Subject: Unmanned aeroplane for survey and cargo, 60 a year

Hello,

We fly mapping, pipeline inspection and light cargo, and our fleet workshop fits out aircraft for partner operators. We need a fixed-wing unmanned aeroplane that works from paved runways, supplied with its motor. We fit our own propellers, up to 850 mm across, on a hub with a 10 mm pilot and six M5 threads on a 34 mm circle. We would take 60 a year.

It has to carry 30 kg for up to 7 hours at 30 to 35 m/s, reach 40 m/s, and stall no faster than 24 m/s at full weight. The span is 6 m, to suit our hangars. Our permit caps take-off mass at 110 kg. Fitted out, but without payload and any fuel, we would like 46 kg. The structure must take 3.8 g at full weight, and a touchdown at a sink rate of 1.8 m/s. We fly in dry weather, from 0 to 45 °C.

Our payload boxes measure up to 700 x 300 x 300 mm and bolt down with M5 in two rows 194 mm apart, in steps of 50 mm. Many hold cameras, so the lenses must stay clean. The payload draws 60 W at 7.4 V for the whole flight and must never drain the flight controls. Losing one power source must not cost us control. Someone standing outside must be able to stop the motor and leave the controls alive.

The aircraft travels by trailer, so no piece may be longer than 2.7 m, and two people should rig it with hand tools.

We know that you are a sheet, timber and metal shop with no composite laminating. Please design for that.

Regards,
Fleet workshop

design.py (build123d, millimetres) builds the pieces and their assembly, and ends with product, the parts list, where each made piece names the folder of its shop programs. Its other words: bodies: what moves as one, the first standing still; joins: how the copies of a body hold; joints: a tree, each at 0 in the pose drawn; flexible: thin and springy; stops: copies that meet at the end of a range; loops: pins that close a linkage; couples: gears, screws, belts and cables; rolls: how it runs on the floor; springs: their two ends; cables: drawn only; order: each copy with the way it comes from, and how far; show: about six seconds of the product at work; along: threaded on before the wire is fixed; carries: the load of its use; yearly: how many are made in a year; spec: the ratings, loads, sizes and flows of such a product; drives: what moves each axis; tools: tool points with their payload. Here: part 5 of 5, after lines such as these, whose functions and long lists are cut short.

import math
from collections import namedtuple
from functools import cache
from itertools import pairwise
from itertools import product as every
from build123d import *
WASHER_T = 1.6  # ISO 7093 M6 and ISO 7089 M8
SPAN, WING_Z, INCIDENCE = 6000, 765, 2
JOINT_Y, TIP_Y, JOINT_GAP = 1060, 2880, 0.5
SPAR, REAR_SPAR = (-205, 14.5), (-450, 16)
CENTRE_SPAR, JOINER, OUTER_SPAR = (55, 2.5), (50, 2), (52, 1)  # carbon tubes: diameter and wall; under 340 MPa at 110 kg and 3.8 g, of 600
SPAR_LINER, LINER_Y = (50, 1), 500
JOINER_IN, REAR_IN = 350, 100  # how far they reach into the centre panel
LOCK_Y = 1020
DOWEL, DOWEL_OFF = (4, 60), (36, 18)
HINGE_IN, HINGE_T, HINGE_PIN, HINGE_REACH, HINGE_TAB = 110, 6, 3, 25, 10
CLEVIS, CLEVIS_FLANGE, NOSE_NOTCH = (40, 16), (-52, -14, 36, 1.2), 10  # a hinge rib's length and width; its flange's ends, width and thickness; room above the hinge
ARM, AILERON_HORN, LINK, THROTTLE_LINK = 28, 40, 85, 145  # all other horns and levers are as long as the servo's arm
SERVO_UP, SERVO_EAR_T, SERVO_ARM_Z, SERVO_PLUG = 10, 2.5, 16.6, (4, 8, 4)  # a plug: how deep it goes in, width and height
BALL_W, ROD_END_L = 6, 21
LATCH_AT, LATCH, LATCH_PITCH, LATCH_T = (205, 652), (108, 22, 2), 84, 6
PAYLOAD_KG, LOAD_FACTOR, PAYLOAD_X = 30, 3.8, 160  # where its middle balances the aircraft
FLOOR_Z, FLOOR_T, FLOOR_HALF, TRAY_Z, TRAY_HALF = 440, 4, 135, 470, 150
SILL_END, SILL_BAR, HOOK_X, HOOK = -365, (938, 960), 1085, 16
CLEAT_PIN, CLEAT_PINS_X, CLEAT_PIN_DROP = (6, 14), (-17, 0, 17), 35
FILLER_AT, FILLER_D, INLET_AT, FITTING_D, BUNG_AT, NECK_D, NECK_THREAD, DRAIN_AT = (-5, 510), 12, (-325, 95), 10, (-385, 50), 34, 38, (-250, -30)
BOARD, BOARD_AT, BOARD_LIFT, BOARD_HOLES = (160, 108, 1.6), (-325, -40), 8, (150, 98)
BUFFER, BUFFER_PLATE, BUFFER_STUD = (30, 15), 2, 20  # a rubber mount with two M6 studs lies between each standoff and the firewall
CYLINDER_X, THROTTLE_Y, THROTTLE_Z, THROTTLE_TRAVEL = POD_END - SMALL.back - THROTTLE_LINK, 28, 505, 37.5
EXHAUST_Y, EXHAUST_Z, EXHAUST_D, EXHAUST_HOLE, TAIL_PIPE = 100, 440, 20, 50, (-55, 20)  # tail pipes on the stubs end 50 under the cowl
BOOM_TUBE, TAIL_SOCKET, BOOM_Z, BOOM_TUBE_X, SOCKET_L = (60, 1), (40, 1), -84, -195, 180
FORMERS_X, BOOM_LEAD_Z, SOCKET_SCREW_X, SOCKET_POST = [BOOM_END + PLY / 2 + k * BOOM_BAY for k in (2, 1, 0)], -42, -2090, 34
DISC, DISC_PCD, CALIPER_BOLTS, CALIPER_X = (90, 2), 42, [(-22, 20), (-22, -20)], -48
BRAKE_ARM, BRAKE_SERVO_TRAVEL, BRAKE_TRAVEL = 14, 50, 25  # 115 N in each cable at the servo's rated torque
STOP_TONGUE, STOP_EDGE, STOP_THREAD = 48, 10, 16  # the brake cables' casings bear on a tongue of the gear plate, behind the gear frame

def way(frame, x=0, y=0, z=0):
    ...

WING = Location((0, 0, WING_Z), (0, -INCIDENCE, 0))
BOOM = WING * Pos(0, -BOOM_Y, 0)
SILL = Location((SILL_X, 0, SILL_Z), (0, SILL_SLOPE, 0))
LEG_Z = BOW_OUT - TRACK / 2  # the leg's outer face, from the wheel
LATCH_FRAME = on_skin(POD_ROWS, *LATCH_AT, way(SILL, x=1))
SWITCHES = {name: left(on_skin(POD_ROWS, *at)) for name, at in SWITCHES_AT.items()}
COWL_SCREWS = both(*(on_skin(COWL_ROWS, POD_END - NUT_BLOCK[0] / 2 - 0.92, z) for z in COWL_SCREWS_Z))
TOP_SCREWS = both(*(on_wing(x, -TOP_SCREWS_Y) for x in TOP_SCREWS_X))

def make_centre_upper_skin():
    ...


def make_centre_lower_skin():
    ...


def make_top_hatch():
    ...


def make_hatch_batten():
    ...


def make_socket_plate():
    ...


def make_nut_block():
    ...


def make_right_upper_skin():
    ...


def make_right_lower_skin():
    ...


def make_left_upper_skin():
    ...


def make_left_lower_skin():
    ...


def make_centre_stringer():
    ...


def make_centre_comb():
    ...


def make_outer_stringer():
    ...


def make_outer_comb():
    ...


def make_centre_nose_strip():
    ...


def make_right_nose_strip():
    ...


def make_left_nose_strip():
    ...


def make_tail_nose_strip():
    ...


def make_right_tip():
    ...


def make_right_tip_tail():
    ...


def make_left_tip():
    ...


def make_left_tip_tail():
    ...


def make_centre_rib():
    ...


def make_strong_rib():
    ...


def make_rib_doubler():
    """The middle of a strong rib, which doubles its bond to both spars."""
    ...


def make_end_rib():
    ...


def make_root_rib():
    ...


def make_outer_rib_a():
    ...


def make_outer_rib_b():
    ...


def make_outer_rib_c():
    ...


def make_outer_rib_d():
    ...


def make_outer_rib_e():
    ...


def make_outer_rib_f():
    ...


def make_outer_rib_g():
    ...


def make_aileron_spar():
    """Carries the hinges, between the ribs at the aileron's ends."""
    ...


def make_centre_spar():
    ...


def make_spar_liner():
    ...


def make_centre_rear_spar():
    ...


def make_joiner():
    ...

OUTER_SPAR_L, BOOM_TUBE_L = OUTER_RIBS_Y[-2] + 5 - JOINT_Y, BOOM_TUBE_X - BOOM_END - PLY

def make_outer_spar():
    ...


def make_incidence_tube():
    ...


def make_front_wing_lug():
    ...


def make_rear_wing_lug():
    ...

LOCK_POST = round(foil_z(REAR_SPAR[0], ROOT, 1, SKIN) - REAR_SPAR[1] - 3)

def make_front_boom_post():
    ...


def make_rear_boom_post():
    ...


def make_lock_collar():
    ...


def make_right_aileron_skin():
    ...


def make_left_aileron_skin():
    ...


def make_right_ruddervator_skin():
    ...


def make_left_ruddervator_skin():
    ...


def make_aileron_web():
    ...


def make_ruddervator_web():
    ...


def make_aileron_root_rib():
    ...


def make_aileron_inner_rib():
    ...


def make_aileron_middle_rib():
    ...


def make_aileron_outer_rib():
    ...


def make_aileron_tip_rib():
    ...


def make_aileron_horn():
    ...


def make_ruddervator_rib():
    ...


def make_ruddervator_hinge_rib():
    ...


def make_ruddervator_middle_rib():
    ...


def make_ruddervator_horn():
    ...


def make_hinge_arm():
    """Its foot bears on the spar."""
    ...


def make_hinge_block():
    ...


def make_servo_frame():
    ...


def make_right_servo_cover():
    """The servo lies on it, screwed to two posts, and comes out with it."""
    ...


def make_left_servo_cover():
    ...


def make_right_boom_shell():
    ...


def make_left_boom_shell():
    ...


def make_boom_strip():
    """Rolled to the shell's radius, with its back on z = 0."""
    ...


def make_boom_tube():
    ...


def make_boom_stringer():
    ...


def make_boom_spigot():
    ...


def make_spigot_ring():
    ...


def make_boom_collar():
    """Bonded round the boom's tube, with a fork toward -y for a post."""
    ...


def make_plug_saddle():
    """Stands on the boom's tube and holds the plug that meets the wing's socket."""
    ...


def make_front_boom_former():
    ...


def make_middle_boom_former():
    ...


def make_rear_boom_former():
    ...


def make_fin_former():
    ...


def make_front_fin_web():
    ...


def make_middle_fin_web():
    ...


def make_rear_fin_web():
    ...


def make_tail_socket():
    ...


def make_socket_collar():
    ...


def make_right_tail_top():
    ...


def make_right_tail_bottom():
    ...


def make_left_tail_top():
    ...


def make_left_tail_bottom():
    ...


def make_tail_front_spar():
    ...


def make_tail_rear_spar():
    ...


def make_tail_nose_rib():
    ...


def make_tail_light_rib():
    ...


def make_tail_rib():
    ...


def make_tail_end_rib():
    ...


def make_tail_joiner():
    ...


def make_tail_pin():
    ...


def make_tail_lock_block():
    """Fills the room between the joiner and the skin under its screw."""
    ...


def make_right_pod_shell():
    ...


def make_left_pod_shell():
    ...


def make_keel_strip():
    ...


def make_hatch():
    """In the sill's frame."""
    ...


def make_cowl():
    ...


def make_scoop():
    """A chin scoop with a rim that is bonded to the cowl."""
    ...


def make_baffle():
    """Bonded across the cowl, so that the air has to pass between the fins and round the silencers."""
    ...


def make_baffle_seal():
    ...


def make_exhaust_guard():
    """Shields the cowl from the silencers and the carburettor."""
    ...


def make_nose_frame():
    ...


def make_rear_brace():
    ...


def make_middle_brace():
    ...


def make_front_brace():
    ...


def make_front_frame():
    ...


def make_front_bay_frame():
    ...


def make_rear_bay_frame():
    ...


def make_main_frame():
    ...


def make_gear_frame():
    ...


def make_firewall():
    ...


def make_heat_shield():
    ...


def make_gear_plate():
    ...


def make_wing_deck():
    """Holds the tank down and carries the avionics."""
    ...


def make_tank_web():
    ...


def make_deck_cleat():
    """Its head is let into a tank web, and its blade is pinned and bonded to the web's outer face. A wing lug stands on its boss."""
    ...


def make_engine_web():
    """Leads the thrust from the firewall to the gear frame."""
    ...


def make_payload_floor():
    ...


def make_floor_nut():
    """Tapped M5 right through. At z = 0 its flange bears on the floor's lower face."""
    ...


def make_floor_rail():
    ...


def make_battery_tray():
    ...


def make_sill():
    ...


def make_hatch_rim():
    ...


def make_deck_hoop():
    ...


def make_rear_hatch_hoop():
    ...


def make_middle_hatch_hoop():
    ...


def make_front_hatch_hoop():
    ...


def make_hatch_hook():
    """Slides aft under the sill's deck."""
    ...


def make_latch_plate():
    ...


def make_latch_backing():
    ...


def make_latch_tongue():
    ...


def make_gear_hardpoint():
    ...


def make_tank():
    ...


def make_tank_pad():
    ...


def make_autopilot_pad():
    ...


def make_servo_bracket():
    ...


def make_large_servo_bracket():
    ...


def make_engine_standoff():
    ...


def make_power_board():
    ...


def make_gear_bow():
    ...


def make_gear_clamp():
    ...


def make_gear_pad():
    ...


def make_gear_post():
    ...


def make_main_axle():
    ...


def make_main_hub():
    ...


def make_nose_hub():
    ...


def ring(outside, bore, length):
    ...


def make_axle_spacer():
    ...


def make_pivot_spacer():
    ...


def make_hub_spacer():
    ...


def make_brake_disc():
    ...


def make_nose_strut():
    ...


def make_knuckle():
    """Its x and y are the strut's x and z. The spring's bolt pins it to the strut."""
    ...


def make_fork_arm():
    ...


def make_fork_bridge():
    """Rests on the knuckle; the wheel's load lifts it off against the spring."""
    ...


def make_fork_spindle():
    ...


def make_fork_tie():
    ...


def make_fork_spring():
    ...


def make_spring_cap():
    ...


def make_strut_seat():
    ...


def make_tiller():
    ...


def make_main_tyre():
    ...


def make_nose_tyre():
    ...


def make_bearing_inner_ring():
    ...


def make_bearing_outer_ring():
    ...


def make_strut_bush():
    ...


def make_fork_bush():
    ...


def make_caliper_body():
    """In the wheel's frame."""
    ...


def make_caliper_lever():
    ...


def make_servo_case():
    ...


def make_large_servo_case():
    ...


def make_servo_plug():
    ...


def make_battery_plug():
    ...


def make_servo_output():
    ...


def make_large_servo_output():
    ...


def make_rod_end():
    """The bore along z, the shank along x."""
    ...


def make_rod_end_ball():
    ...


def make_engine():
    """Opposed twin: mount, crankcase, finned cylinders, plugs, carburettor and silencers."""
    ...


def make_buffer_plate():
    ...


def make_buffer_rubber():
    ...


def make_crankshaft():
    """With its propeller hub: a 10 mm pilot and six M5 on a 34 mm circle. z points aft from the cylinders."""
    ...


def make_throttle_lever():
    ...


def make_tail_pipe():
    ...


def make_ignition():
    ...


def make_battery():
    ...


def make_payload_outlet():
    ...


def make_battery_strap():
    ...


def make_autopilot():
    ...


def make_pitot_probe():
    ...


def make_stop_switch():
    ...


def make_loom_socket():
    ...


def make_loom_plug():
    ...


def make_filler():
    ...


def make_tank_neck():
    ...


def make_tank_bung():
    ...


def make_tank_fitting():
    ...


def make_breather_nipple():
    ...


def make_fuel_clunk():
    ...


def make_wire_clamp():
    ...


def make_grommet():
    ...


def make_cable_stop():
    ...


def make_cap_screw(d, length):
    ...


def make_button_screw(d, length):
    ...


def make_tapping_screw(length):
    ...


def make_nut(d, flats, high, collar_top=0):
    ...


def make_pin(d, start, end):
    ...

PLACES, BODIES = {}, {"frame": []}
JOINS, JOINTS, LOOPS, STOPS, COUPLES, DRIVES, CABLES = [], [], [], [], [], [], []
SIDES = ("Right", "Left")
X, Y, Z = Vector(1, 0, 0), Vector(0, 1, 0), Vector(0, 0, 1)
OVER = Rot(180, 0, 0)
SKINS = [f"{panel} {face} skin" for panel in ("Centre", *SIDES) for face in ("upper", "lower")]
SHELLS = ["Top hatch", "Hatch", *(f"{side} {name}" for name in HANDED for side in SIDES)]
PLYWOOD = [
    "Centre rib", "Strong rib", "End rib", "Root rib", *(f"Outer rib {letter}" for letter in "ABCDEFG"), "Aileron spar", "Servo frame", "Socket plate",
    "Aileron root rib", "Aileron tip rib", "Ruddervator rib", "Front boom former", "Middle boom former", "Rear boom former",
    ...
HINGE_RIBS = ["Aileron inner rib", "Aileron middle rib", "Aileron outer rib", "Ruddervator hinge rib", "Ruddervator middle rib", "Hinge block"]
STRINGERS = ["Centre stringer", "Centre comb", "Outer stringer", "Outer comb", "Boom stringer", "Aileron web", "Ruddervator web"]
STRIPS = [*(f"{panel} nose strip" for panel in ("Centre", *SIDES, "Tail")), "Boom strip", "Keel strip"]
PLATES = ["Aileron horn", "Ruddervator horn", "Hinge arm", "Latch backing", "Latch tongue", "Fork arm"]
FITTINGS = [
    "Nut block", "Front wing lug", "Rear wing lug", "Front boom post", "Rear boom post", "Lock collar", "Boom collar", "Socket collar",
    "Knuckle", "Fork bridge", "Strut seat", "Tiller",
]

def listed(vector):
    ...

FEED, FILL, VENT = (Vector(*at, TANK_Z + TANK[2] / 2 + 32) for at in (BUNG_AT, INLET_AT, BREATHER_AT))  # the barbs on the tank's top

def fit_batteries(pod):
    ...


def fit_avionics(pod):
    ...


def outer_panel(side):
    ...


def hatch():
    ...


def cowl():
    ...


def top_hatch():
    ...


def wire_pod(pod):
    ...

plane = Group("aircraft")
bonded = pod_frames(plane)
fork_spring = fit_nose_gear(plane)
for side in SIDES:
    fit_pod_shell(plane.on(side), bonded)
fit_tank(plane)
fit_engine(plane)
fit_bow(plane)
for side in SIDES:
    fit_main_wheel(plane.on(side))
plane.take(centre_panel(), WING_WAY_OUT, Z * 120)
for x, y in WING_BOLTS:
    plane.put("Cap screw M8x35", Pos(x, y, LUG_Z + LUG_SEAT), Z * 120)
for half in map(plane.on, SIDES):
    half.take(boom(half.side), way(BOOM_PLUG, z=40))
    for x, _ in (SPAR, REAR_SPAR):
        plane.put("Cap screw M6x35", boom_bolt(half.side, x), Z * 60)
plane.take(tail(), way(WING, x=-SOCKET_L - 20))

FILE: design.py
for half in map(plane.on, SIDES):
    half.put("Cap screw M6x20", BOOM * Pos(SOCKET_SCREW_X, 0, BOOM_Z - SOCKET_POST) * OVER, Z * 50)
    half.take(outer_panel(half.side), Y * -(JOINER_IN + 20))
    half.put("Cap screw M6x25", WING * Pos(REAR_SPAR[0], -LOCK_Y, REAR_SPAR[1] + LOCK_POST), Z * 40)
fit_avionics(plane)
fit_batteries(plane)
plane.take(top_hatch(), way(WING, z=30))
plane.take(cowl(), X * -420)
for y in (-EXHAUST_Y, EXHAUST_Y):
    JOINS.append([plane.put("Tail pipe", Pos(CYLINDER_X, y, EXHAUST_Z), Z * -50), "Engine-1", "clamp"])
for at in (*(WING * at for at in TOP_SCREWS), *COWL_SCREWS):
    plane.put("Button screw M4x10", at, Z * 15)
plane.take(hatch(), way(SILL, x=HOOK + 3), way(SILL, z=100))
for side in SIDES:
    plane.on(side).put("Button screw M5x16", LATCH_FRAME * Pos(0, 0, LATCH[2]))
wire_pod(plane)


def placed(name, piece):
    return [place * piece for place in PLACES[name]]


if __name__ == "__main__":
    assembly = Compound(children=[
        *placed("Centre upper skin", make_centre_upper_skin()),  # Centre upper skin
        *placed("Centre lower skin", make_centre_lower_skin()),  # Centre lower skin
        *placed("Top hatch", make_top_hatch()),  # Top hatch
        *placed("Hatch", make_hatch()),  # Hatch
        *placed("Right upper skin", make_right_upper_skin()),  # Right upper skin
        *placed("Left upper skin", make_left_upper_skin()),  # Left upper skin
        *placed("Right lower skin", make_right_lower_skin()),  # Right lower skin
        *placed("Left lower skin", make_left_lower_skin()),  # Left lower skin
        *placed("Right aileron skin", make_right_aileron_skin()),  # Right aileron skin
        *placed("Left aileron skin", make_left_aileron_skin()),  # Left aileron skin
        *placed("Right ruddervator skin", make_right_ruddervator_skin()),  # Right ruddervator skin
        *placed("Left ruddervator skin", make_left_ruddervator_skin()),  # Left ruddervator skin
        *placed("Right boom shell", make_right_boom_shell()),  # Right boom shell
        *placed("Left boom shell", make_left_boom_shell()),  # Left boom shell
        *placed("Right tail top", make_right_tail_top()),  # Right tail top
        *placed("Left tail top", make_left_tail_top()),  # Left tail top
        *placed("Right tail bottom", make_right_tail_bottom()),  # Right tail bottom
        *placed("Left tail bottom", make_left_tail_bottom()),  # Left tail bottom
        *placed("Right pod shell", make_right_pod_shell()),  # Right pod shell
        *placed("Left pod shell", make_left_pod_shell()),  # Left pod shell
        *placed("Cowl", make_cowl()),  # Cowl
        *placed("Centre rib", make_centre_rib()),  # Centre rib
        *placed("Strong rib", make_strong_rib()),  # Strong rib
        *placed("End rib", make_end_rib()),  # End rib
        *placed("Root rib", make_root_rib()),  # Root rib
        *placed("Outer rib A", make_outer_rib_a()),  # Outer rib A
        *placed("Outer rib B", make_outer_rib_b()),  # Outer rib B
        *placed("Outer rib C", make_outer_rib_c()),  # Outer rib C
        *placed("Outer rib D", make_outer_rib_d()),  # Outer rib D
        *placed("Outer rib E", make_outer_rib_e()),  # Outer rib E
        *placed("Outer rib F", make_outer_rib_f()),  # Outer rib F
        *placed("Outer rib G", make_outer_rib_g()),  # Outer rib G
        *placed("Aileron spar", make_aileron_spar()),  # Aileron spar
        *placed("Servo frame", make_servo_frame()),  # Servo frame
        *placed("Socket plate", make_socket_plate()),  # Socket plate
        *placed("Aileron root rib", make_aileron_root_rib()),  # Aileron root rib
        *placed("Aileron inner rib", make_aileron_inner_rib()),  # Aileron inner rib
        *placed("Aileron middle rib", make_aileron_middle_rib()),  # Aileron middle rib
        *placed("Aileron outer rib", make_aileron_outer_rib()),  # Aileron outer rib
        *placed("Aileron tip rib", make_aileron_tip_rib()),  # Aileron tip rib
        *placed("Ruddervator rib", make_ruddervator_rib()),  # Ruddervator rib
        *placed("Front boom former", make_front_boom_former()),  # Front boom former
        *placed("Middle boom former", make_middle_boom_former()),  # Middle boom former
        *placed("Rear boom former", make_rear_boom_former()),  # Rear boom former
        *placed("Fin former", make_fin_former()),  # Fin former
        *placed("Tail front spar", make_tail_front_spar()),  # Tail front spar
        *placed("Tail rear spar", make_tail_rear_spar()),  # Tail rear spar
        *placed("Tail nose rib", make_tail_nose_rib()),  # Tail nose rib
        *placed("Tail rib", make_tail_rib()),  # Tail rib
        *placed("Tail light rib", make_tail_light_rib()),  # Tail light rib
        *placed("Front fin web", make_front_fin_web()),  # Front fin web
        *placed("Middle fin web", make_middle_fin_web()),  # Middle fin web
        *placed("Rear fin web", make_rear_fin_web()),  # Rear fin web
        *placed("Aileron web", make_aileron_web()),  # Aileron web
        *placed("Ruddervator web", make_ruddervator_web()),  # Ruddervator web
        *placed("Tail end rib", make_tail_end_rib()),  # Tail end rib
        *placed("Nose frame", make_nose_frame()),  # Nose frame
        *placed("Front frame", make_front_frame()),  # Front frame
        *placed("Front bay frame", make_front_bay_frame()),  # Front bay frame
        *placed("Rear bay frame", make_rear_bay_frame()),  # Rear bay frame
        *placed("Main frame", make_main_frame()),  # Main frame
        *placed("Gear frame", make_gear_frame()),  # Gear frame
        *placed("Firewall", make_firewall()),  # Firewall
        *placed("Gear plate", make_gear_plate()),  # Gear plate
        *placed("Wing deck", make_wing_deck()),  # Wing deck
        *placed("Tank web", make_tank_web()),  # Tank web
        *placed("Engine web", make_engine_web()),  # Engine web
        *placed("Payload floor", make_payload_floor()),  # Payload floor
        *placed("Battery tray", make_battery_tray()),  # Battery tray
        *placed("Sill", make_sill()),  # Sill
        *placed("Hatch rim", make_hatch_rim()),  # Hatch rim
        *placed("Deck hoop", make_deck_hoop()),  # Deck hoop
        *placed("Rear hatch hoop", make_rear_hatch_hoop()),  # Rear hatch hoop
        *placed("Middle hatch hoop", make_middle_hatch_hoop()),  # Middle hatch hoop
        *placed("Front hatch hoop", make_front_hatch_hoop()),  # Front hatch hoop
        *placed("Hatch hook", make_hatch_hook()),  # Hatch hook
        *placed("Hatch batten", make_hatch_batten()),  # Hatch batten
        *placed("Floor rail", make_floor_rail()),  # Floor rail
        *placed("Rib doubler", make_rib_doubler()),  # Rib doubler
        *placed("Rear brace", make_rear_brace()),  # Rear brace
        *placed("Middle brace", make_middle_brace()),  # Middle brace
        *placed("Front brace", make_front_brace()),  # Front brace
        *placed("Centre nose strip", make_centre_nose_strip()),  # Centre nose strip
        *placed("Centre stringer", make_centre_stringer()),  # Centre stringer
        *placed("Centre comb", make_centre_comb()),  # Centre comb
        *placed("Outer stringer", make_outer_stringer()),  # Outer stringer
        *placed("Outer comb", make_outer_comb()),  # Outer comb
        *placed("Right nose strip", make_right_nose_strip()),  # Right nose strip
        *placed("Left nose strip", make_left_nose_strip()),  # Left nose strip
        *placed("Tail nose strip", make_tail_nose_strip()),  # Tail nose strip
        *placed("Boom strip", make_boom_strip()),  # Boom strip
        *placed("Boom stringer", make_boom_stringer()),  # Boom stringer
        *placed("Keel strip", make_keel_strip()),  # Keel strip
        *placed("Spigot ring", make_spigot_ring()),  # Spigot ring
        *placed("Boom spigot", make_boom_spigot()),  # Boom spigot
        *placed("Ruddervator hinge rib", make_ruddervator_hinge_rib()),  # Ruddervator hinge rib
        *placed("Ruddervator middle rib", make_ruddervator_middle_rib()),  # Ruddervator middle rib
        *placed("Hinge block", make_hinge_block()),  # Hinge block
        *placed("Aileron horn", make_aileron_horn()),  # Aileron horn
        *placed("Ruddervator horn", make_ruddervator_horn()),  # Ruddervator horn
        *placed("Hinge arm", make_hinge_arm()),  # Hinge arm
        *placed("Latch backing", make_latch_backing()),  # Latch backing
        *placed("Latch tongue", make_latch_tongue()),  # Latch tongue
        *placed("Fork arm", make_fork_arm()),  # Fork arm
        *placed("Nut block", make_nut_block()),  # Nut block
        *placed("Front wing lug", make_front_wing_lug()),  # Front wing lug
        *placed("Rear wing lug", make_rear_wing_lug()),  # Rear wing lug
        *placed("Front boom post", make_front_boom_post()),  # Front boom post
        *placed("Rear boom post", make_rear_boom_post()),  # Rear boom post
        *placed("Lock collar", make_lock_collar()),  # Lock collar
        *placed("Boom collar", make_boom_collar()),  # Boom collar
        *placed("Socket collar", make_socket_collar()),  # Socket collar
        *placed("Knuckle", make_knuckle()),  # Knuckle
        *placed("Fork bridge", make_fork_bridge()),  # Fork bridge
        *placed("Strut seat", make_strut_seat()),  # Strut seat
        *placed("Tiller", make_tiller()),  # Tiller
        *placed("Main hub", make_main_hub()),  # Main hub
        *placed("Gear hardpoint", make_gear_hardpoint()),  # Gear hardpoint
        *placed("Floor nut", make_floor_nut()),  # Floor nut
        *placed("Engine standoff", make_engine_standoff()),  # Engine standoff
        *placed("Axle spacer", make_axle_spacer()),  # Axle spacer
        *placed("Hub spacer", make_hub_spacer()),  # Hub spacer
        *placed("Pivot spacer", make_pivot_spacer()),  # Pivot spacer
        *placed("Deck cleat", make_deck_cleat()),  # Deck cleat
        *placed("Spring cap", make_spring_cap()),  # Spring cap
        *placed("Latch plate", make_latch_plate()),  # Latch plate
        *placed("Nose hub", make_nose_hub()),  # Nose hub
        *placed("Centre spar", make_centre_spar()),  # Centre spar
        *placed("Spar liner", make_spar_liner()),  # Spar liner
        *placed("Centre rear spar", make_centre_rear_spar()),  # Centre rear spar
        *placed("Joiner", make_joiner()),  # Joiner
        *placed("Outer spar", make_outer_spar()),  # Outer spar
        *placed("Incidence tube", make_incidence_tube()),  # Incidence tube
        *placed("Boom tube", make_boom_tube()),  # Boom tube
        *placed("Tail socket", make_tail_socket()),  # Tail socket
        *placed("Tail joiner", make_tail_joiner()),  # Tail joiner
        *placed("Tail pin", make_tail_pin()),  # Tail pin
        *placed("Nose strut", make_nose_strut()),  # Nose strut
        *placed("Gear bow", make_gear_bow()),  # Gear bow
        *placed("Gear clamp", make_gear_clamp()),  # Gear clamp
        *placed("Gear pad", make_gear_pad()),  # Gear pad
        *placed("Gear post", make_gear_post()),  # Gear post
        *placed("Large servo bracket", make_large_servo_bracket()),  # Large servo bracket
        *placed("Baffle", make_baffle()),  # Baffle
        *placed("Baffle seal", make_baffle_seal()),  # Baffle seal
        *placed("Exhaust guard", make_exhaust_guard()),  # Exhaust guard
        *placed("Scoop", make_scoop()),  # Scoop
        *placed("Servo bracket", make_servo_bracket()),  # Servo bracket
        *placed("Heat shield", make_heat_shield()),  # Heat shield
        *placed("Main axle", make_main_axle()),  # Main axle
        *placed("Fork spindle", make_fork_spindle()),  # Fork spindle
        *placed("Fork tie", make_fork_tie()),  # Fork tie
        *placed("Brake disc", make_brake_disc()),  # Brake disc
        *placed("Fork spring", make_fork_spring()),  # Fork spring
        *placed("Right tip", make_right_tip()),  # Right tip
        *placed("Left tip", make_left_tip()),  # Left tip
        *placed("Right tip tail", make_right_tip_tail()),  # Right tip tail
        *placed("Left tip tail", make_left_tip_tail()),  # Left tip tail
        *placed("Right servo cover", make_right_servo_cover()),  # Right servo cover
        *placed("Left servo cover", make_left_servo_cover()),  # Left servo cover
        *placed("Tail lock block", make_tail_lock_block()),  # Tail lock block
        *placed("Plug saddle", make_plug_saddle()),  # Plug saddle
        *placed("Tank", make_tank()),  # Tank
        *placed("Tank pad", make_tank_pad()),  # Tank pad
        *placed("Autopilot pad", make_autopilot_pad()),  # Autopilot pad
        *placed("Power board", make_power_board()),  # Power board
        *placed("Button screw M4x16", make_button_screw(4, 16)),  # Button screw M4x16
        *placed("Lock nut M4", make_nut(4, 7, 3.2, 5)),  # Lock nut M4
        *placed("Cap screw M3x6", make_cap_screw(3, 6)),  # Cap screw M3x6
        *placed("Button screw M4x20", make_button_screw(4, 20)),  # Button screw M4x20
        *placed("Cap screw M6x25", make_cap_screw(6, 25)),  # Cap screw M6x25
        *placed("Button screw M5x16", make_button_screw(5, 16)),  # Button screw M5x16
        *placed("Button screw M4x10", make_button_screw(4, 10)),  # Button screw M4x10
        *placed("Cap screw M5x70", make_cap_screw(5, 70)),  # Cap screw M5x70
        *placed("Cleat pin", make_pin(CLEAT_PIN[0], 0, CLEAT_PIN[1])),  # Cleat pin
        *placed("Button screw M6x16", make_button_screw(6, 16)),  # Button screw M6x16
        *placed("Button screw M4x12", make_button_screw(4, 12)),  # Button screw M4x12
        *placed("Jam nut M3", make_nut(3, 5.5, 2.4)),  # Jam nut M3
        *placed("Cap screw M3x10", make_cap_screw(3, 10)),  # Cap screw M3x10
        *placed("Cap screw M6x20", make_cap_screw(6, 20)),  # Cap screw M6x20
        *placed("Cap screw M8x35", make_cap_screw(8, 35)),  # Cap screw M8x35
        *placed("Cap screw M8x65", make_cap_screw(8, 65)),  # Cap screw M8x65
        *placed("Cap screw M5x40", make_cap_screw(5, 40)),  # Cap screw M5x40
        *placed("Lock nut M5", make_nut(5, 8, 4.7, 6.2)),  # Lock nut M5
        *placed("Lock nut M6", make_nut(6, 10, 5.2, 7)),  # Lock nut M6
        *placed("Filler nut", make_nut(12, 18, 6)),  # Filler nut
        *placed("Jam nut M6", make_nut(6, 10, 5.2)),  # Jam nut M6
        *placed("Lock nut M12", make_nut(12, 18, 10.8, 14.4)),  # Lock nut M12

        *placed("Washer M8", ring(16, 8.4, WASHER_T)),  # Washer M8
        *placed("Lock nut M8", make_nut(8, 13, 6.8, 9.2)),  # Lock nut M8
        *placed("Cap screw M6x35", make_cap_screw(6, 35)),  # Cap screw M6x35
        *placed("Tapping screw 2.9x9.5", make_tapping_screw(9.5)),  # Tapping screw 2.9x9.5
        *placed("Cap screw M3x14", make_cap_screw(3, 14)),  # Cap screw M3x14
        *placed("Lock nut M3", make_nut(3, 5.5, 2.4, 4)),  # Lock nut M3
        *placed("Button screw M4x30", make_button_screw(4, 30)),  # Button screw M4x30
        *placed("Tapping screw 2.9x16", make_tapping_screw(16)),  # Tapping screw 2.9x16
        *placed("Spring cap nut", make_nut(5, 8, 2.5)),  # Spring cap nut
        *placed("Switch nut", make_nut(6, 10, 3)),  # Switch nut
        *placed("Hinge pin", make_pin(HINGE_PIN, 0, CLEVIS[1])),  # Hinge pin
        *placed("Dowel", make_pin(DOWEL[0], 0, DOWEL[1])),  # Dowel
        *placed("Push rod", make_pin(3, 0, -60)),  # Push rod
        *placed("Throttle rod", make_pin(3, 0, -120)),  # Throttle rod
        *placed("Bearing outer ring", make_bearing_outer_ring()),  # Bearing outer ring
        *placed("Bearing inner ring", make_bearing_inner_ring()),  # Bearing inner ring
        *placed("Strut bush", make_strut_bush()),  # Strut bush
        *placed("Fork bush", make_fork_bush()),  # Fork bush
        *placed("Board spacer", ring(6, 3.2, BOARD_LIFT)),  # Board spacer
        *placed("Main tyre", make_main_tyre()),  # Main tyre
        *placed("Nose tyre", make_nose_tyre()),  # Nose tyre
        *placed("Caliper body", make_caliper_body()),  # Caliper body
        *placed("Caliper lever", make_caliper_lever()),  # Caliper lever
        *placed("Servo case", make_servo_case()),  # Servo case
        *placed("Servo output", make_servo_output()),  # Servo output
        *placed("Rod end", make_rod_end()),  # Rod end
        *placed("Rod end ball", make_rod_end_ball()),  # Rod end ball
        *placed("Engine", make_engine()),  # Engine
        *placed("Buffer front plate", make_buffer_plate()),  # Buffer front plate
        *placed("Buffer rubber", make_buffer_rubber()),  # Buffer rubber
        *placed("Buffer rear plate", make_buffer_plate()),  # Buffer rear plate
        *placed("Crankshaft", make_crankshaft()),  # Crankshaft
        *placed("Throttle lever", make_throttle_lever()),  # Throttle lever
        *placed("Ignition", make_ignition()),  # Ignition
        *placed("Battery", make_battery()),  # Battery
        *placed("Battery strap", make_battery_strap()),  # Battery strap
        *placed("Payload outlet", make_payload_outlet()),  # Payload outlet
        *placed("Autopilot", make_autopilot()),  # Autopilot
        *placed("Stop switch", make_stop_switch()),  # Stop switch
        *placed("Loom socket", make_loom_socket()),  # Loom socket
        *placed("Loom plug", make_loom_plug()),  # Loom plug
        *placed("Filler", make_filler()),  # Filler
        *placed("Tank neck", make_tank_neck()),  # Tank neck
        *placed("Tank bung", make_tank_bung()),  # Tank bung
        *placed("Tail pipe", make_tail_pipe()),  # Tail pipe
        *placed("Pitot probe", make_pitot_probe()),  # Pitot probe
        *placed("Large servo case", make_large_servo_case()),  # Large servo case
        *placed("Large servo output", make_large_servo_output()),  # Large servo output
        *placed("Master switch", make_stop_switch()),  # Master switch
        *placed("Tank fitting", make_tank_fitting()),  # Tank fitting
        *placed("Breather nipple", make_breather_nipple()),  # Breather nipple
        *placed("Fuel clunk", make_fuel_clunk()),  # Fuel clunk
        *placed("Grommet", make_grommet()),  # Grommet
        *placed("Large washer", ring(18, 6.4, WASHER_T)),  # Large washer
        *placed("Wire clamp", make_wire_clamp()),  # Wire clamp
        *placed("Servo plug", make_servo_plug()),  # Servo plug
        *placed("Battery plug", make_battery_plug()),  # Battery plug
        *placed("Cable stop", make_cable_stop()),  # Cable stop
    ])


def made(names, material, finish):
    return {name: {"folder": name.lower().replace(" ", "_"), "material": material, "finish": finish} for name in names}


def unit(name, material, finish, grams, *threads):
    """A bought unit; each thread is (male, d, pitch, from, to)."""
    entry = {"bought": name, "material": material, "finish": finish, "grams": grams}
    return entry | {"threads": [dict(zip(("male", "d", "pitch", "from", "to"), thread)) for thread in threads]} if threads else entry


def carbon_tube(size, length, surface=""):
    d, wall = size
    grams = round(1.55e-3 * math.pi * (d - wall) * wall * length)
    return unit(f"{surface}roll-wrapped carbon fibre tube {d} x {d - 2 * wall:g}, {length:g} long", "carbon fibre", "black plastic", grams)


ENGINE = "two-cylinder two-stroke petrol aero motor 220 cm3, 15 kW at 6500 rpm, pusher, with carburettor and silencers"
BUFFER_NAME = "rubber buffer mount 30 x 15 M6, two studs 20 mm, chloroprene 55 Shore A"
SERVO_NAME = "sealed digital servo 40 x 20, coreless, steel gears, 7.4 V, 4.9 N m, 5.2 A at stall, with 28 mm arm and a socket for its lead"
LARGE_SERVO_NAME = "sealed digital servo 65 x 30, steel gears, 7.4 V, 9.6 N m, 5.5 A at stall, with sprung servo-saver arm and a socket for its lead"
ROD_END, CALIPER = "servo ball link M3, ball 6 wide with a 3 mm bore", "cable disc brake caliper for a 90 mm disc, with return spring"
STANDARDS = {"Cap screw": "ISO4762", "Button screw": "ISO7380", "Tapping screw": "TAPPING", "Lock nut": "ISO10511", "Jam nut": "ISO4032", "Washer": "ISO7089"}

product = {
    "name": "Twin-boom UAV",
    "yearly": 60,
    "pieces": {
        **made(SKINS, "plywood", "white paint"),
        **made(SHELLS, "ASA", "white paint"),
        **made(["Cowl"], "PPSU", "white plastic"),  # it bears 180 C for good, and petrol and oil
        **made([*PLYWOOD, "Spigot ring"], "plywood", "plywood"),
        **made(STRIPS, "ASA", "white plastic"),
        **made(STRINGERS, "spruce", "spruce"),
        **made(HINGE_RIBS, "PA12", "white plastic"),
        **made([*PLATES, *FITTINGS, "Main hub", "Gear hardpoint", "Floor nut", "Gear post", "Fork tie", "Engine standoff", "Axle spacer", "Hub spacer", "Pivot spacer", "Deck cleat"], "aluminium 6061-T6", "aluminium"),
        **made(["Latch plate", "Nose hub", "Spring cap"], "aluminium 6061-T6", "black anodised aluminium"),
        **made(["Incidence tube", "Boom spigot", "Tail socket"], "aluminium 6061-T6", "aluminium"),
        **made(["Centre rear spar", "Gear clamp", "Tail joiner", "Nose strut"], "aluminium 7075-T6", "aluminium"),
        **made(["Gear bow"], "aluminium 7075-T6", "white paint"),
        **made(["Servo bracket", "Large servo bracket", "Heat shield", "Baffle", "Exhaust guard"], "aluminium 5052-H32", "aluminium"),
        **made(["Main axle", "Fork spindle"], "alloy steel 42CrMo4", "blackened steel"),
        **made(["Brake disc"], "stainless steel 420", "stainless steel"),
        **made(["Right tip", "Left tip", "Right tip tail", "Left tip tail", "Scoop"], "PA12", "white paint"),
        **made(["Right servo cover", "Left servo cover", "Tail lock block", "Plug saddle"], "PA12", "black plastic"),
        **made(["Tank"], "HDPE", "white plastic"),
        **made(["Tank pad", "Autopilot pad"], "foam", "dark grey foam"),
        **made(["Gear pad"], "rubber NBR", "black rubber"),
        **made(["Baffle seal"], "silicone", "black rubber"),
        **made(["Power board"], "FR4", "green"),
        **{name: {"bought": name.replace(kind, standard)} for name in PLACES for kind, standard in STANDARDS.items() if name.startswith(kind)},
        "Spring cap nut": {"bought": "ISO4035 M5"},
        "Switch nut": {"bought": "ISO4035 M6x0.75"},
        "Hinge pin": {"bought": "ISO2338 3x16"},
        "Dowel": {"bought": "ISO2338 4x60"},
        "Cleat pin": {"bought": "ISO2338 6x14"},
        "Centre spar": carbon_tube(CENTRE_SPAR, 2 * (JOINT_Y - JOINT_GAP)),
        "Spar liner": carbon_tube(SPAR_LINER, 2 * LINER_Y, "ground "),
        "Joiner": carbon_tube(JOINER, 2 * JOINER_IN, "ground "),
        "Outer spar": carbon_tube(OUTER_SPAR, OUTER_SPAR_L),
        "Boom tube": carbon_tube(BOOM_TUBE, BOOM_TUBE_L),
        "Tail pin": unit("pultruded carbon fibre rod 8, 220 long", "carbon fibre", "black plastic", 17),
        "Fork spring": unit("polyurethane compression spring ISO 10069-1, 20 x 20, bore 8.5, 90 Shore A, 350 N/mm", "TPU", "black rubber", 6),
        "Push rod": {"bought": "ROD M3x60"},
        "Throttle rod": {"bought": "ROD M3x120"},
        "Bearing outer ring": {"bought": "BEARING 6001"},
        "Bearing inner ring": {"bought": "BEARING 6001"},
        "Strut bush": unit("flanged plain bush 20 x 22 x 12, flange 28, plastic", "acetal (POM)", "dark grey plastic", 1.2),
        "Fork bush": unit("flanged plain bush 12 x 14 x 9, flange 20, plastic", "acetal (POM)", "dark grey plastic", 0.8),
        "Board spacer": unit("aluminium round spacer M3 x 8, plain, outside 6", "aluminium", "aluminium", 0.4),
        "Main tyre": unit("cushion tyre 224 x 62", "rubber", "black rubber", 520),
        "Nose tyre": unit("cushion tyre 170 x 50", "rubber", "black rubber", 240),
        "Caliper body": unit(CALIPER, "aluminium", "black paint", 75, *((False, 5, 0.8, [x, y, LEG_Z], [x, y, LEG_Z + 6]) for x, y in CALIPER_BOLTS)),
        "Caliper lever": unit(CALIPER, "steel", "steel", 20),
        "Servo case": unit(SERVO_NAME, "aluminium", "black paint", 75),
        "Servo output": unit(SERVO_NAME, "aluminium", "aluminium", 6, (False, 3, 0.5, [ARM, 0, SERVO_ARM_Z], [ARM, 0, SERVO_ARM_Z - 3])),
        "Large servo case": unit(LARGE_SERVO_NAME, "aluminium", "black paint", 160),
        "Large servo output": unit(LARGE_SERVO_NAME, "steel", "zinc steel", 18, *((False, 3, 0.5, [x, 0, SERVO_ARM_Z], [x, 0, SERVO_ARM_Z - 3]) for x in (BRAKE_ARM, ARM))),
        "Rod end": unit(ROD_END, "steel", "zinc steel", 4.5, (False, 3, 0.5, [ROD_END_L, 0, 0], [ROD_END_L - 10, 0, 0])),
        "Rod end ball": unit(ROD_END, "steel", "steel", 1.5),
        "Engine": unit(ENGINE, "aluminium", "dark grey paint", 4500),
        **{f"Buffer {end} plate": unit(BUFFER_NAME, "zinc steel", "zinc steel", 15, (True, 6, 1, [0, 0, 0], [0, 0, -BUFFER_STUD])) for end in ("front", "rear")},
        "Buffer rubber": unit(BUFFER_NAME, "rubber CR", "black rubber", 10.9),
        "Crankshaft": unit(ENGINE, "steel", "blackened steel", 780),
        "Throttle lever": unit(ENGINE, "steel", "zinc steel", 12, (False, 3, 0.5, [ARM, 0, THROTTLE_Y], [ARM, 0, THROTTLE_Y - 3])),
        "Ignition": unit("twin capacitor ignition unit 6 to 8.4 V, 1.2 A", "aluminium", "aluminium", 190),
        "Battery": unit("lithium-ion pack 2S14P of 21700 cells, 7.4 V 70 Ah, 40 A, with protection, thermistor and XT60 socket", "plastic", "blue plastic", 2100),
        "Payload outlet": unit("surface-mount XT60 socket with a 15 A blade fuse", "plastic", "black plastic", 12),
        "Battery strap": unit("hook-and-loop strap 25 x 450", "fabric", "black fabric", 8),
        "Autopilot": unit("autopilot 5 V 3 W with inertial and pressure sensors, satellite receiver and telemetry radio", "plastic", "orange plastic", 90),
        **{f"{name} switch": unit("sealed toggle switch 5 A 28 V", "plastic", "steel", 6, (True, 6, 0.75, [0, 0, 0], [0, 0, 8])) for name in SWITCHES},
        "Pitot probe": unit("underwing pitot-static probe with digital airspeed sensor, 5 V, 12 mm mast", "aluminium", "aluminium", 25),
        "Tail pipe": unit("stainless slip-on exhaust extension 20 x 75 with band clamp", "stainless steel", "stainless steel", 23),
        "Loom socket": unit("keyed blind-mate socket, floating, 3 poles, 7 A", "plastic", "black plastic", 4),
        "Loom plug": unit("keyed blind-mate plug, 3 poles, 7 A", "plastic", "black plastic", 4),
        "Filler": unit("dry-break fuelling valve for petrol, M12 x 1 bulkhead thread, 4 mm barb", "aluminium", "aluminium", 10, (True, FILLER_D, 1, [0, 0, 0], [0, 0, -16])),
        "Filler nut": {"bought": "ISO4035 M12x1"},
        "Tank neck": unit("spin-weld tank neck, 38 mm thread, 30 bore", "HDPE", "white plastic", 10, (True, NECK_THREAD, 3, [0, 0, 3], [0, 0, 20])),
        "Tank bung": unit("38 mm tank cap with FKM seal and a 4 mm barb at each side", "HDPE", "red plastic", 12, (False, NECK_THREAD, 3, [0, 0, 8], [0, 0, 20])),
        "Tank fitting": unit("spin-weld tank fitting with a 4 mm barb at each end", "HDPE", "white plastic", 4),
        "Breather nipple": unit("flanged fuel vent 6 mm with a 4 mm barb", "aluminium", "aluminium", 1),
        "Fuel clunk": unit("sintered filter clunk 16 x 14, for 3 mm hose", "bronze", "bronze", 16),
        "Grommet": unit("silicone rubber grommet for a 12 mm hole, 12 x 8, 1 mm panel", "silicone", "black rubber", 0.87) | {"flexible": True},
        "Large washer": unit("large or penny washer ISO7093 M6, 18 x 1.6, zinc steel", "mild steel", "zinc steel", 2.79),
        "Wire clamp": unit("swivel screw nipple for two 1.5 mm wires, M3 stud", "steel", "zinc steel", 4, (True, 3, 0.5, [0, 0, 0], [0, 0, -3])),
        "Servo plug": unit("keyed latching servo plug, 3 poles, 7 A", "plastic", "black plastic", 1),
        "Battery plug": unit("XT60 plug, 2 poles, 60 A peak", "plastic", "yellow plastic", 4),
        "Cable stop": unit("flanged Bowden cable ferrule, M6 bulkhead thread, for 4 mm casing", "aluminium", "aluminium", 2, (True, 6, 1, [0, 0, 0], [0, 0, STOP_THREAD])),
    },
    "bodies": BODIES,
    "joins": JOINS,  # the plastic bushes are sold oversize for their bores, and drawn as fitted
    "joints": sorted(JOINTS, key=lambda joint: (joint["on"] != "frame") + (joint["on"] == "fork")),
    "stops": STOPS,
    "loops": LOOPS,
    "couples": COUPLES,  # once the pads bite, the levers stand and the servo only stretches the cables
    "springs": [fork_spring],
    "drives": DRIVES,  # the ailerons' leverage is that at neutral; it grows by 7% toward full travel
    "rolls": {"along": [1, 0, 0], "wheels": [["nose wheel", "Nose tyre-1"], ["right wheel", "Main tyre-1"], ["left wheel", "Main tyre-2"]]},
    # With the payload at its place the centre of gravity lies at 20 to 24% of the mean chord, and the nose wheel carries 16 to 18%.
    # Empty, it lies 110 ahead of the main axle: the nose wheel carries 7%, and the aircraft stands on a slope of 10 degrees.
    # In flight it must lie ahead of 39%, for which 3 kg at the front of the bay are enough.
    "tools": [{"on": "Payload floor-1", "at": [PAYLOAD_X, 0, FLOOR_Z], "payload_kg": PAYLOAD_KG}],
    "carries": [{"on": ["Payload floor-1"], "newtons": round(9.81 * LOAD_FACTOR * PAYLOAD_KG)}],
    # Servo rail: 7.4 V, 37 A with all seven servos stalled, from either 2S pack (40 A) through its XT60 plug, a 40 A fuse and an ideal diode, so that
    # neither pack feeds the other. The master switch turns the rail off through four transistors; if its lead breaks, the rail stays on.
    # The packs' own protection guards their leads as far as the fuses.
    # Each servo (5.2 or 5.5 A at stall, driver and potentiometer inside) has its own 7 A fuse, and a three-core lead with a keyed plug at each end.
    # Ailerons pass a 7 A plug at the panel joint, ruddervators one at each end of the boom. The brake servo pulls both calipers by Bowden cables.
    # Ignition rail: 7.4 V, 1.2 A, from the servo rail through a 3 A fuse, the stop switch and the autopilot's kill transistor; either one stops the engine
    # and leaves the flight controls powered. The crank sensor and both plug leads go to the ignition unit.
    # Logic rail: 5 V, 0.6 A, from a fused converter that holds down to a rail of 5.3 V, through the autopilot's twelve-core lead, which also
    # brings it both packs' voltages. The pitot probe has its own four-core lead to the autopilot, whose antennas work through the plastic shell.
    # Payload rail: 7.4 V, 70 W for 7 h, from the middle pack alone to a socket with a 15 A fuse in the bay, so that no payload can drain the controls.
    # The plug housings at the board, the ties that hold the loom to the frames, and the hose clips are not drawn
    "cables": CABLES,
    "order": plane.steps,
    "show": [
        {"move": {"throttle": -30, "crank": 720, "right aileron": 20, "left aileron": -20, "right ruddervator": 25, "left ruddervator": -25, "steering": 30}, "seconds": 1},
        {"move": {"crank": 1800, "right aileron": -20, "left aileron": 20, "right ruddervator": -25, "left ruddervator": 25, "steering": -30, "brake servo": -40}, "seconds": 1.2},
        {"move": {"throttle": 37, "crank": 3240, "right aileron": 0, "left aileron": 0, "right ruddervator": 0, "left ruddervator": 0, "steering": 0, "brake servo": 40}, "seconds": 1},
        {"move": {"roll": 2500, "crank": 10800, "right ruddervator": -20, "left ruddervator": -20}, "seconds": 3},
    ],
    "spec": {
        "size": [None, SPAN, None], "grams": 33600 + 12500, "volts": 7.4,
        # From the tank's inlet to its bung; the hoses to the filler, the clunk and the carburettor are among the cables
        "flows": [{"of": "petrol", "bar": 0.1, "in": listed(FILL - Z * 4), "out": listed(FEED - Z * 4), "bore": 2}],
    },
}
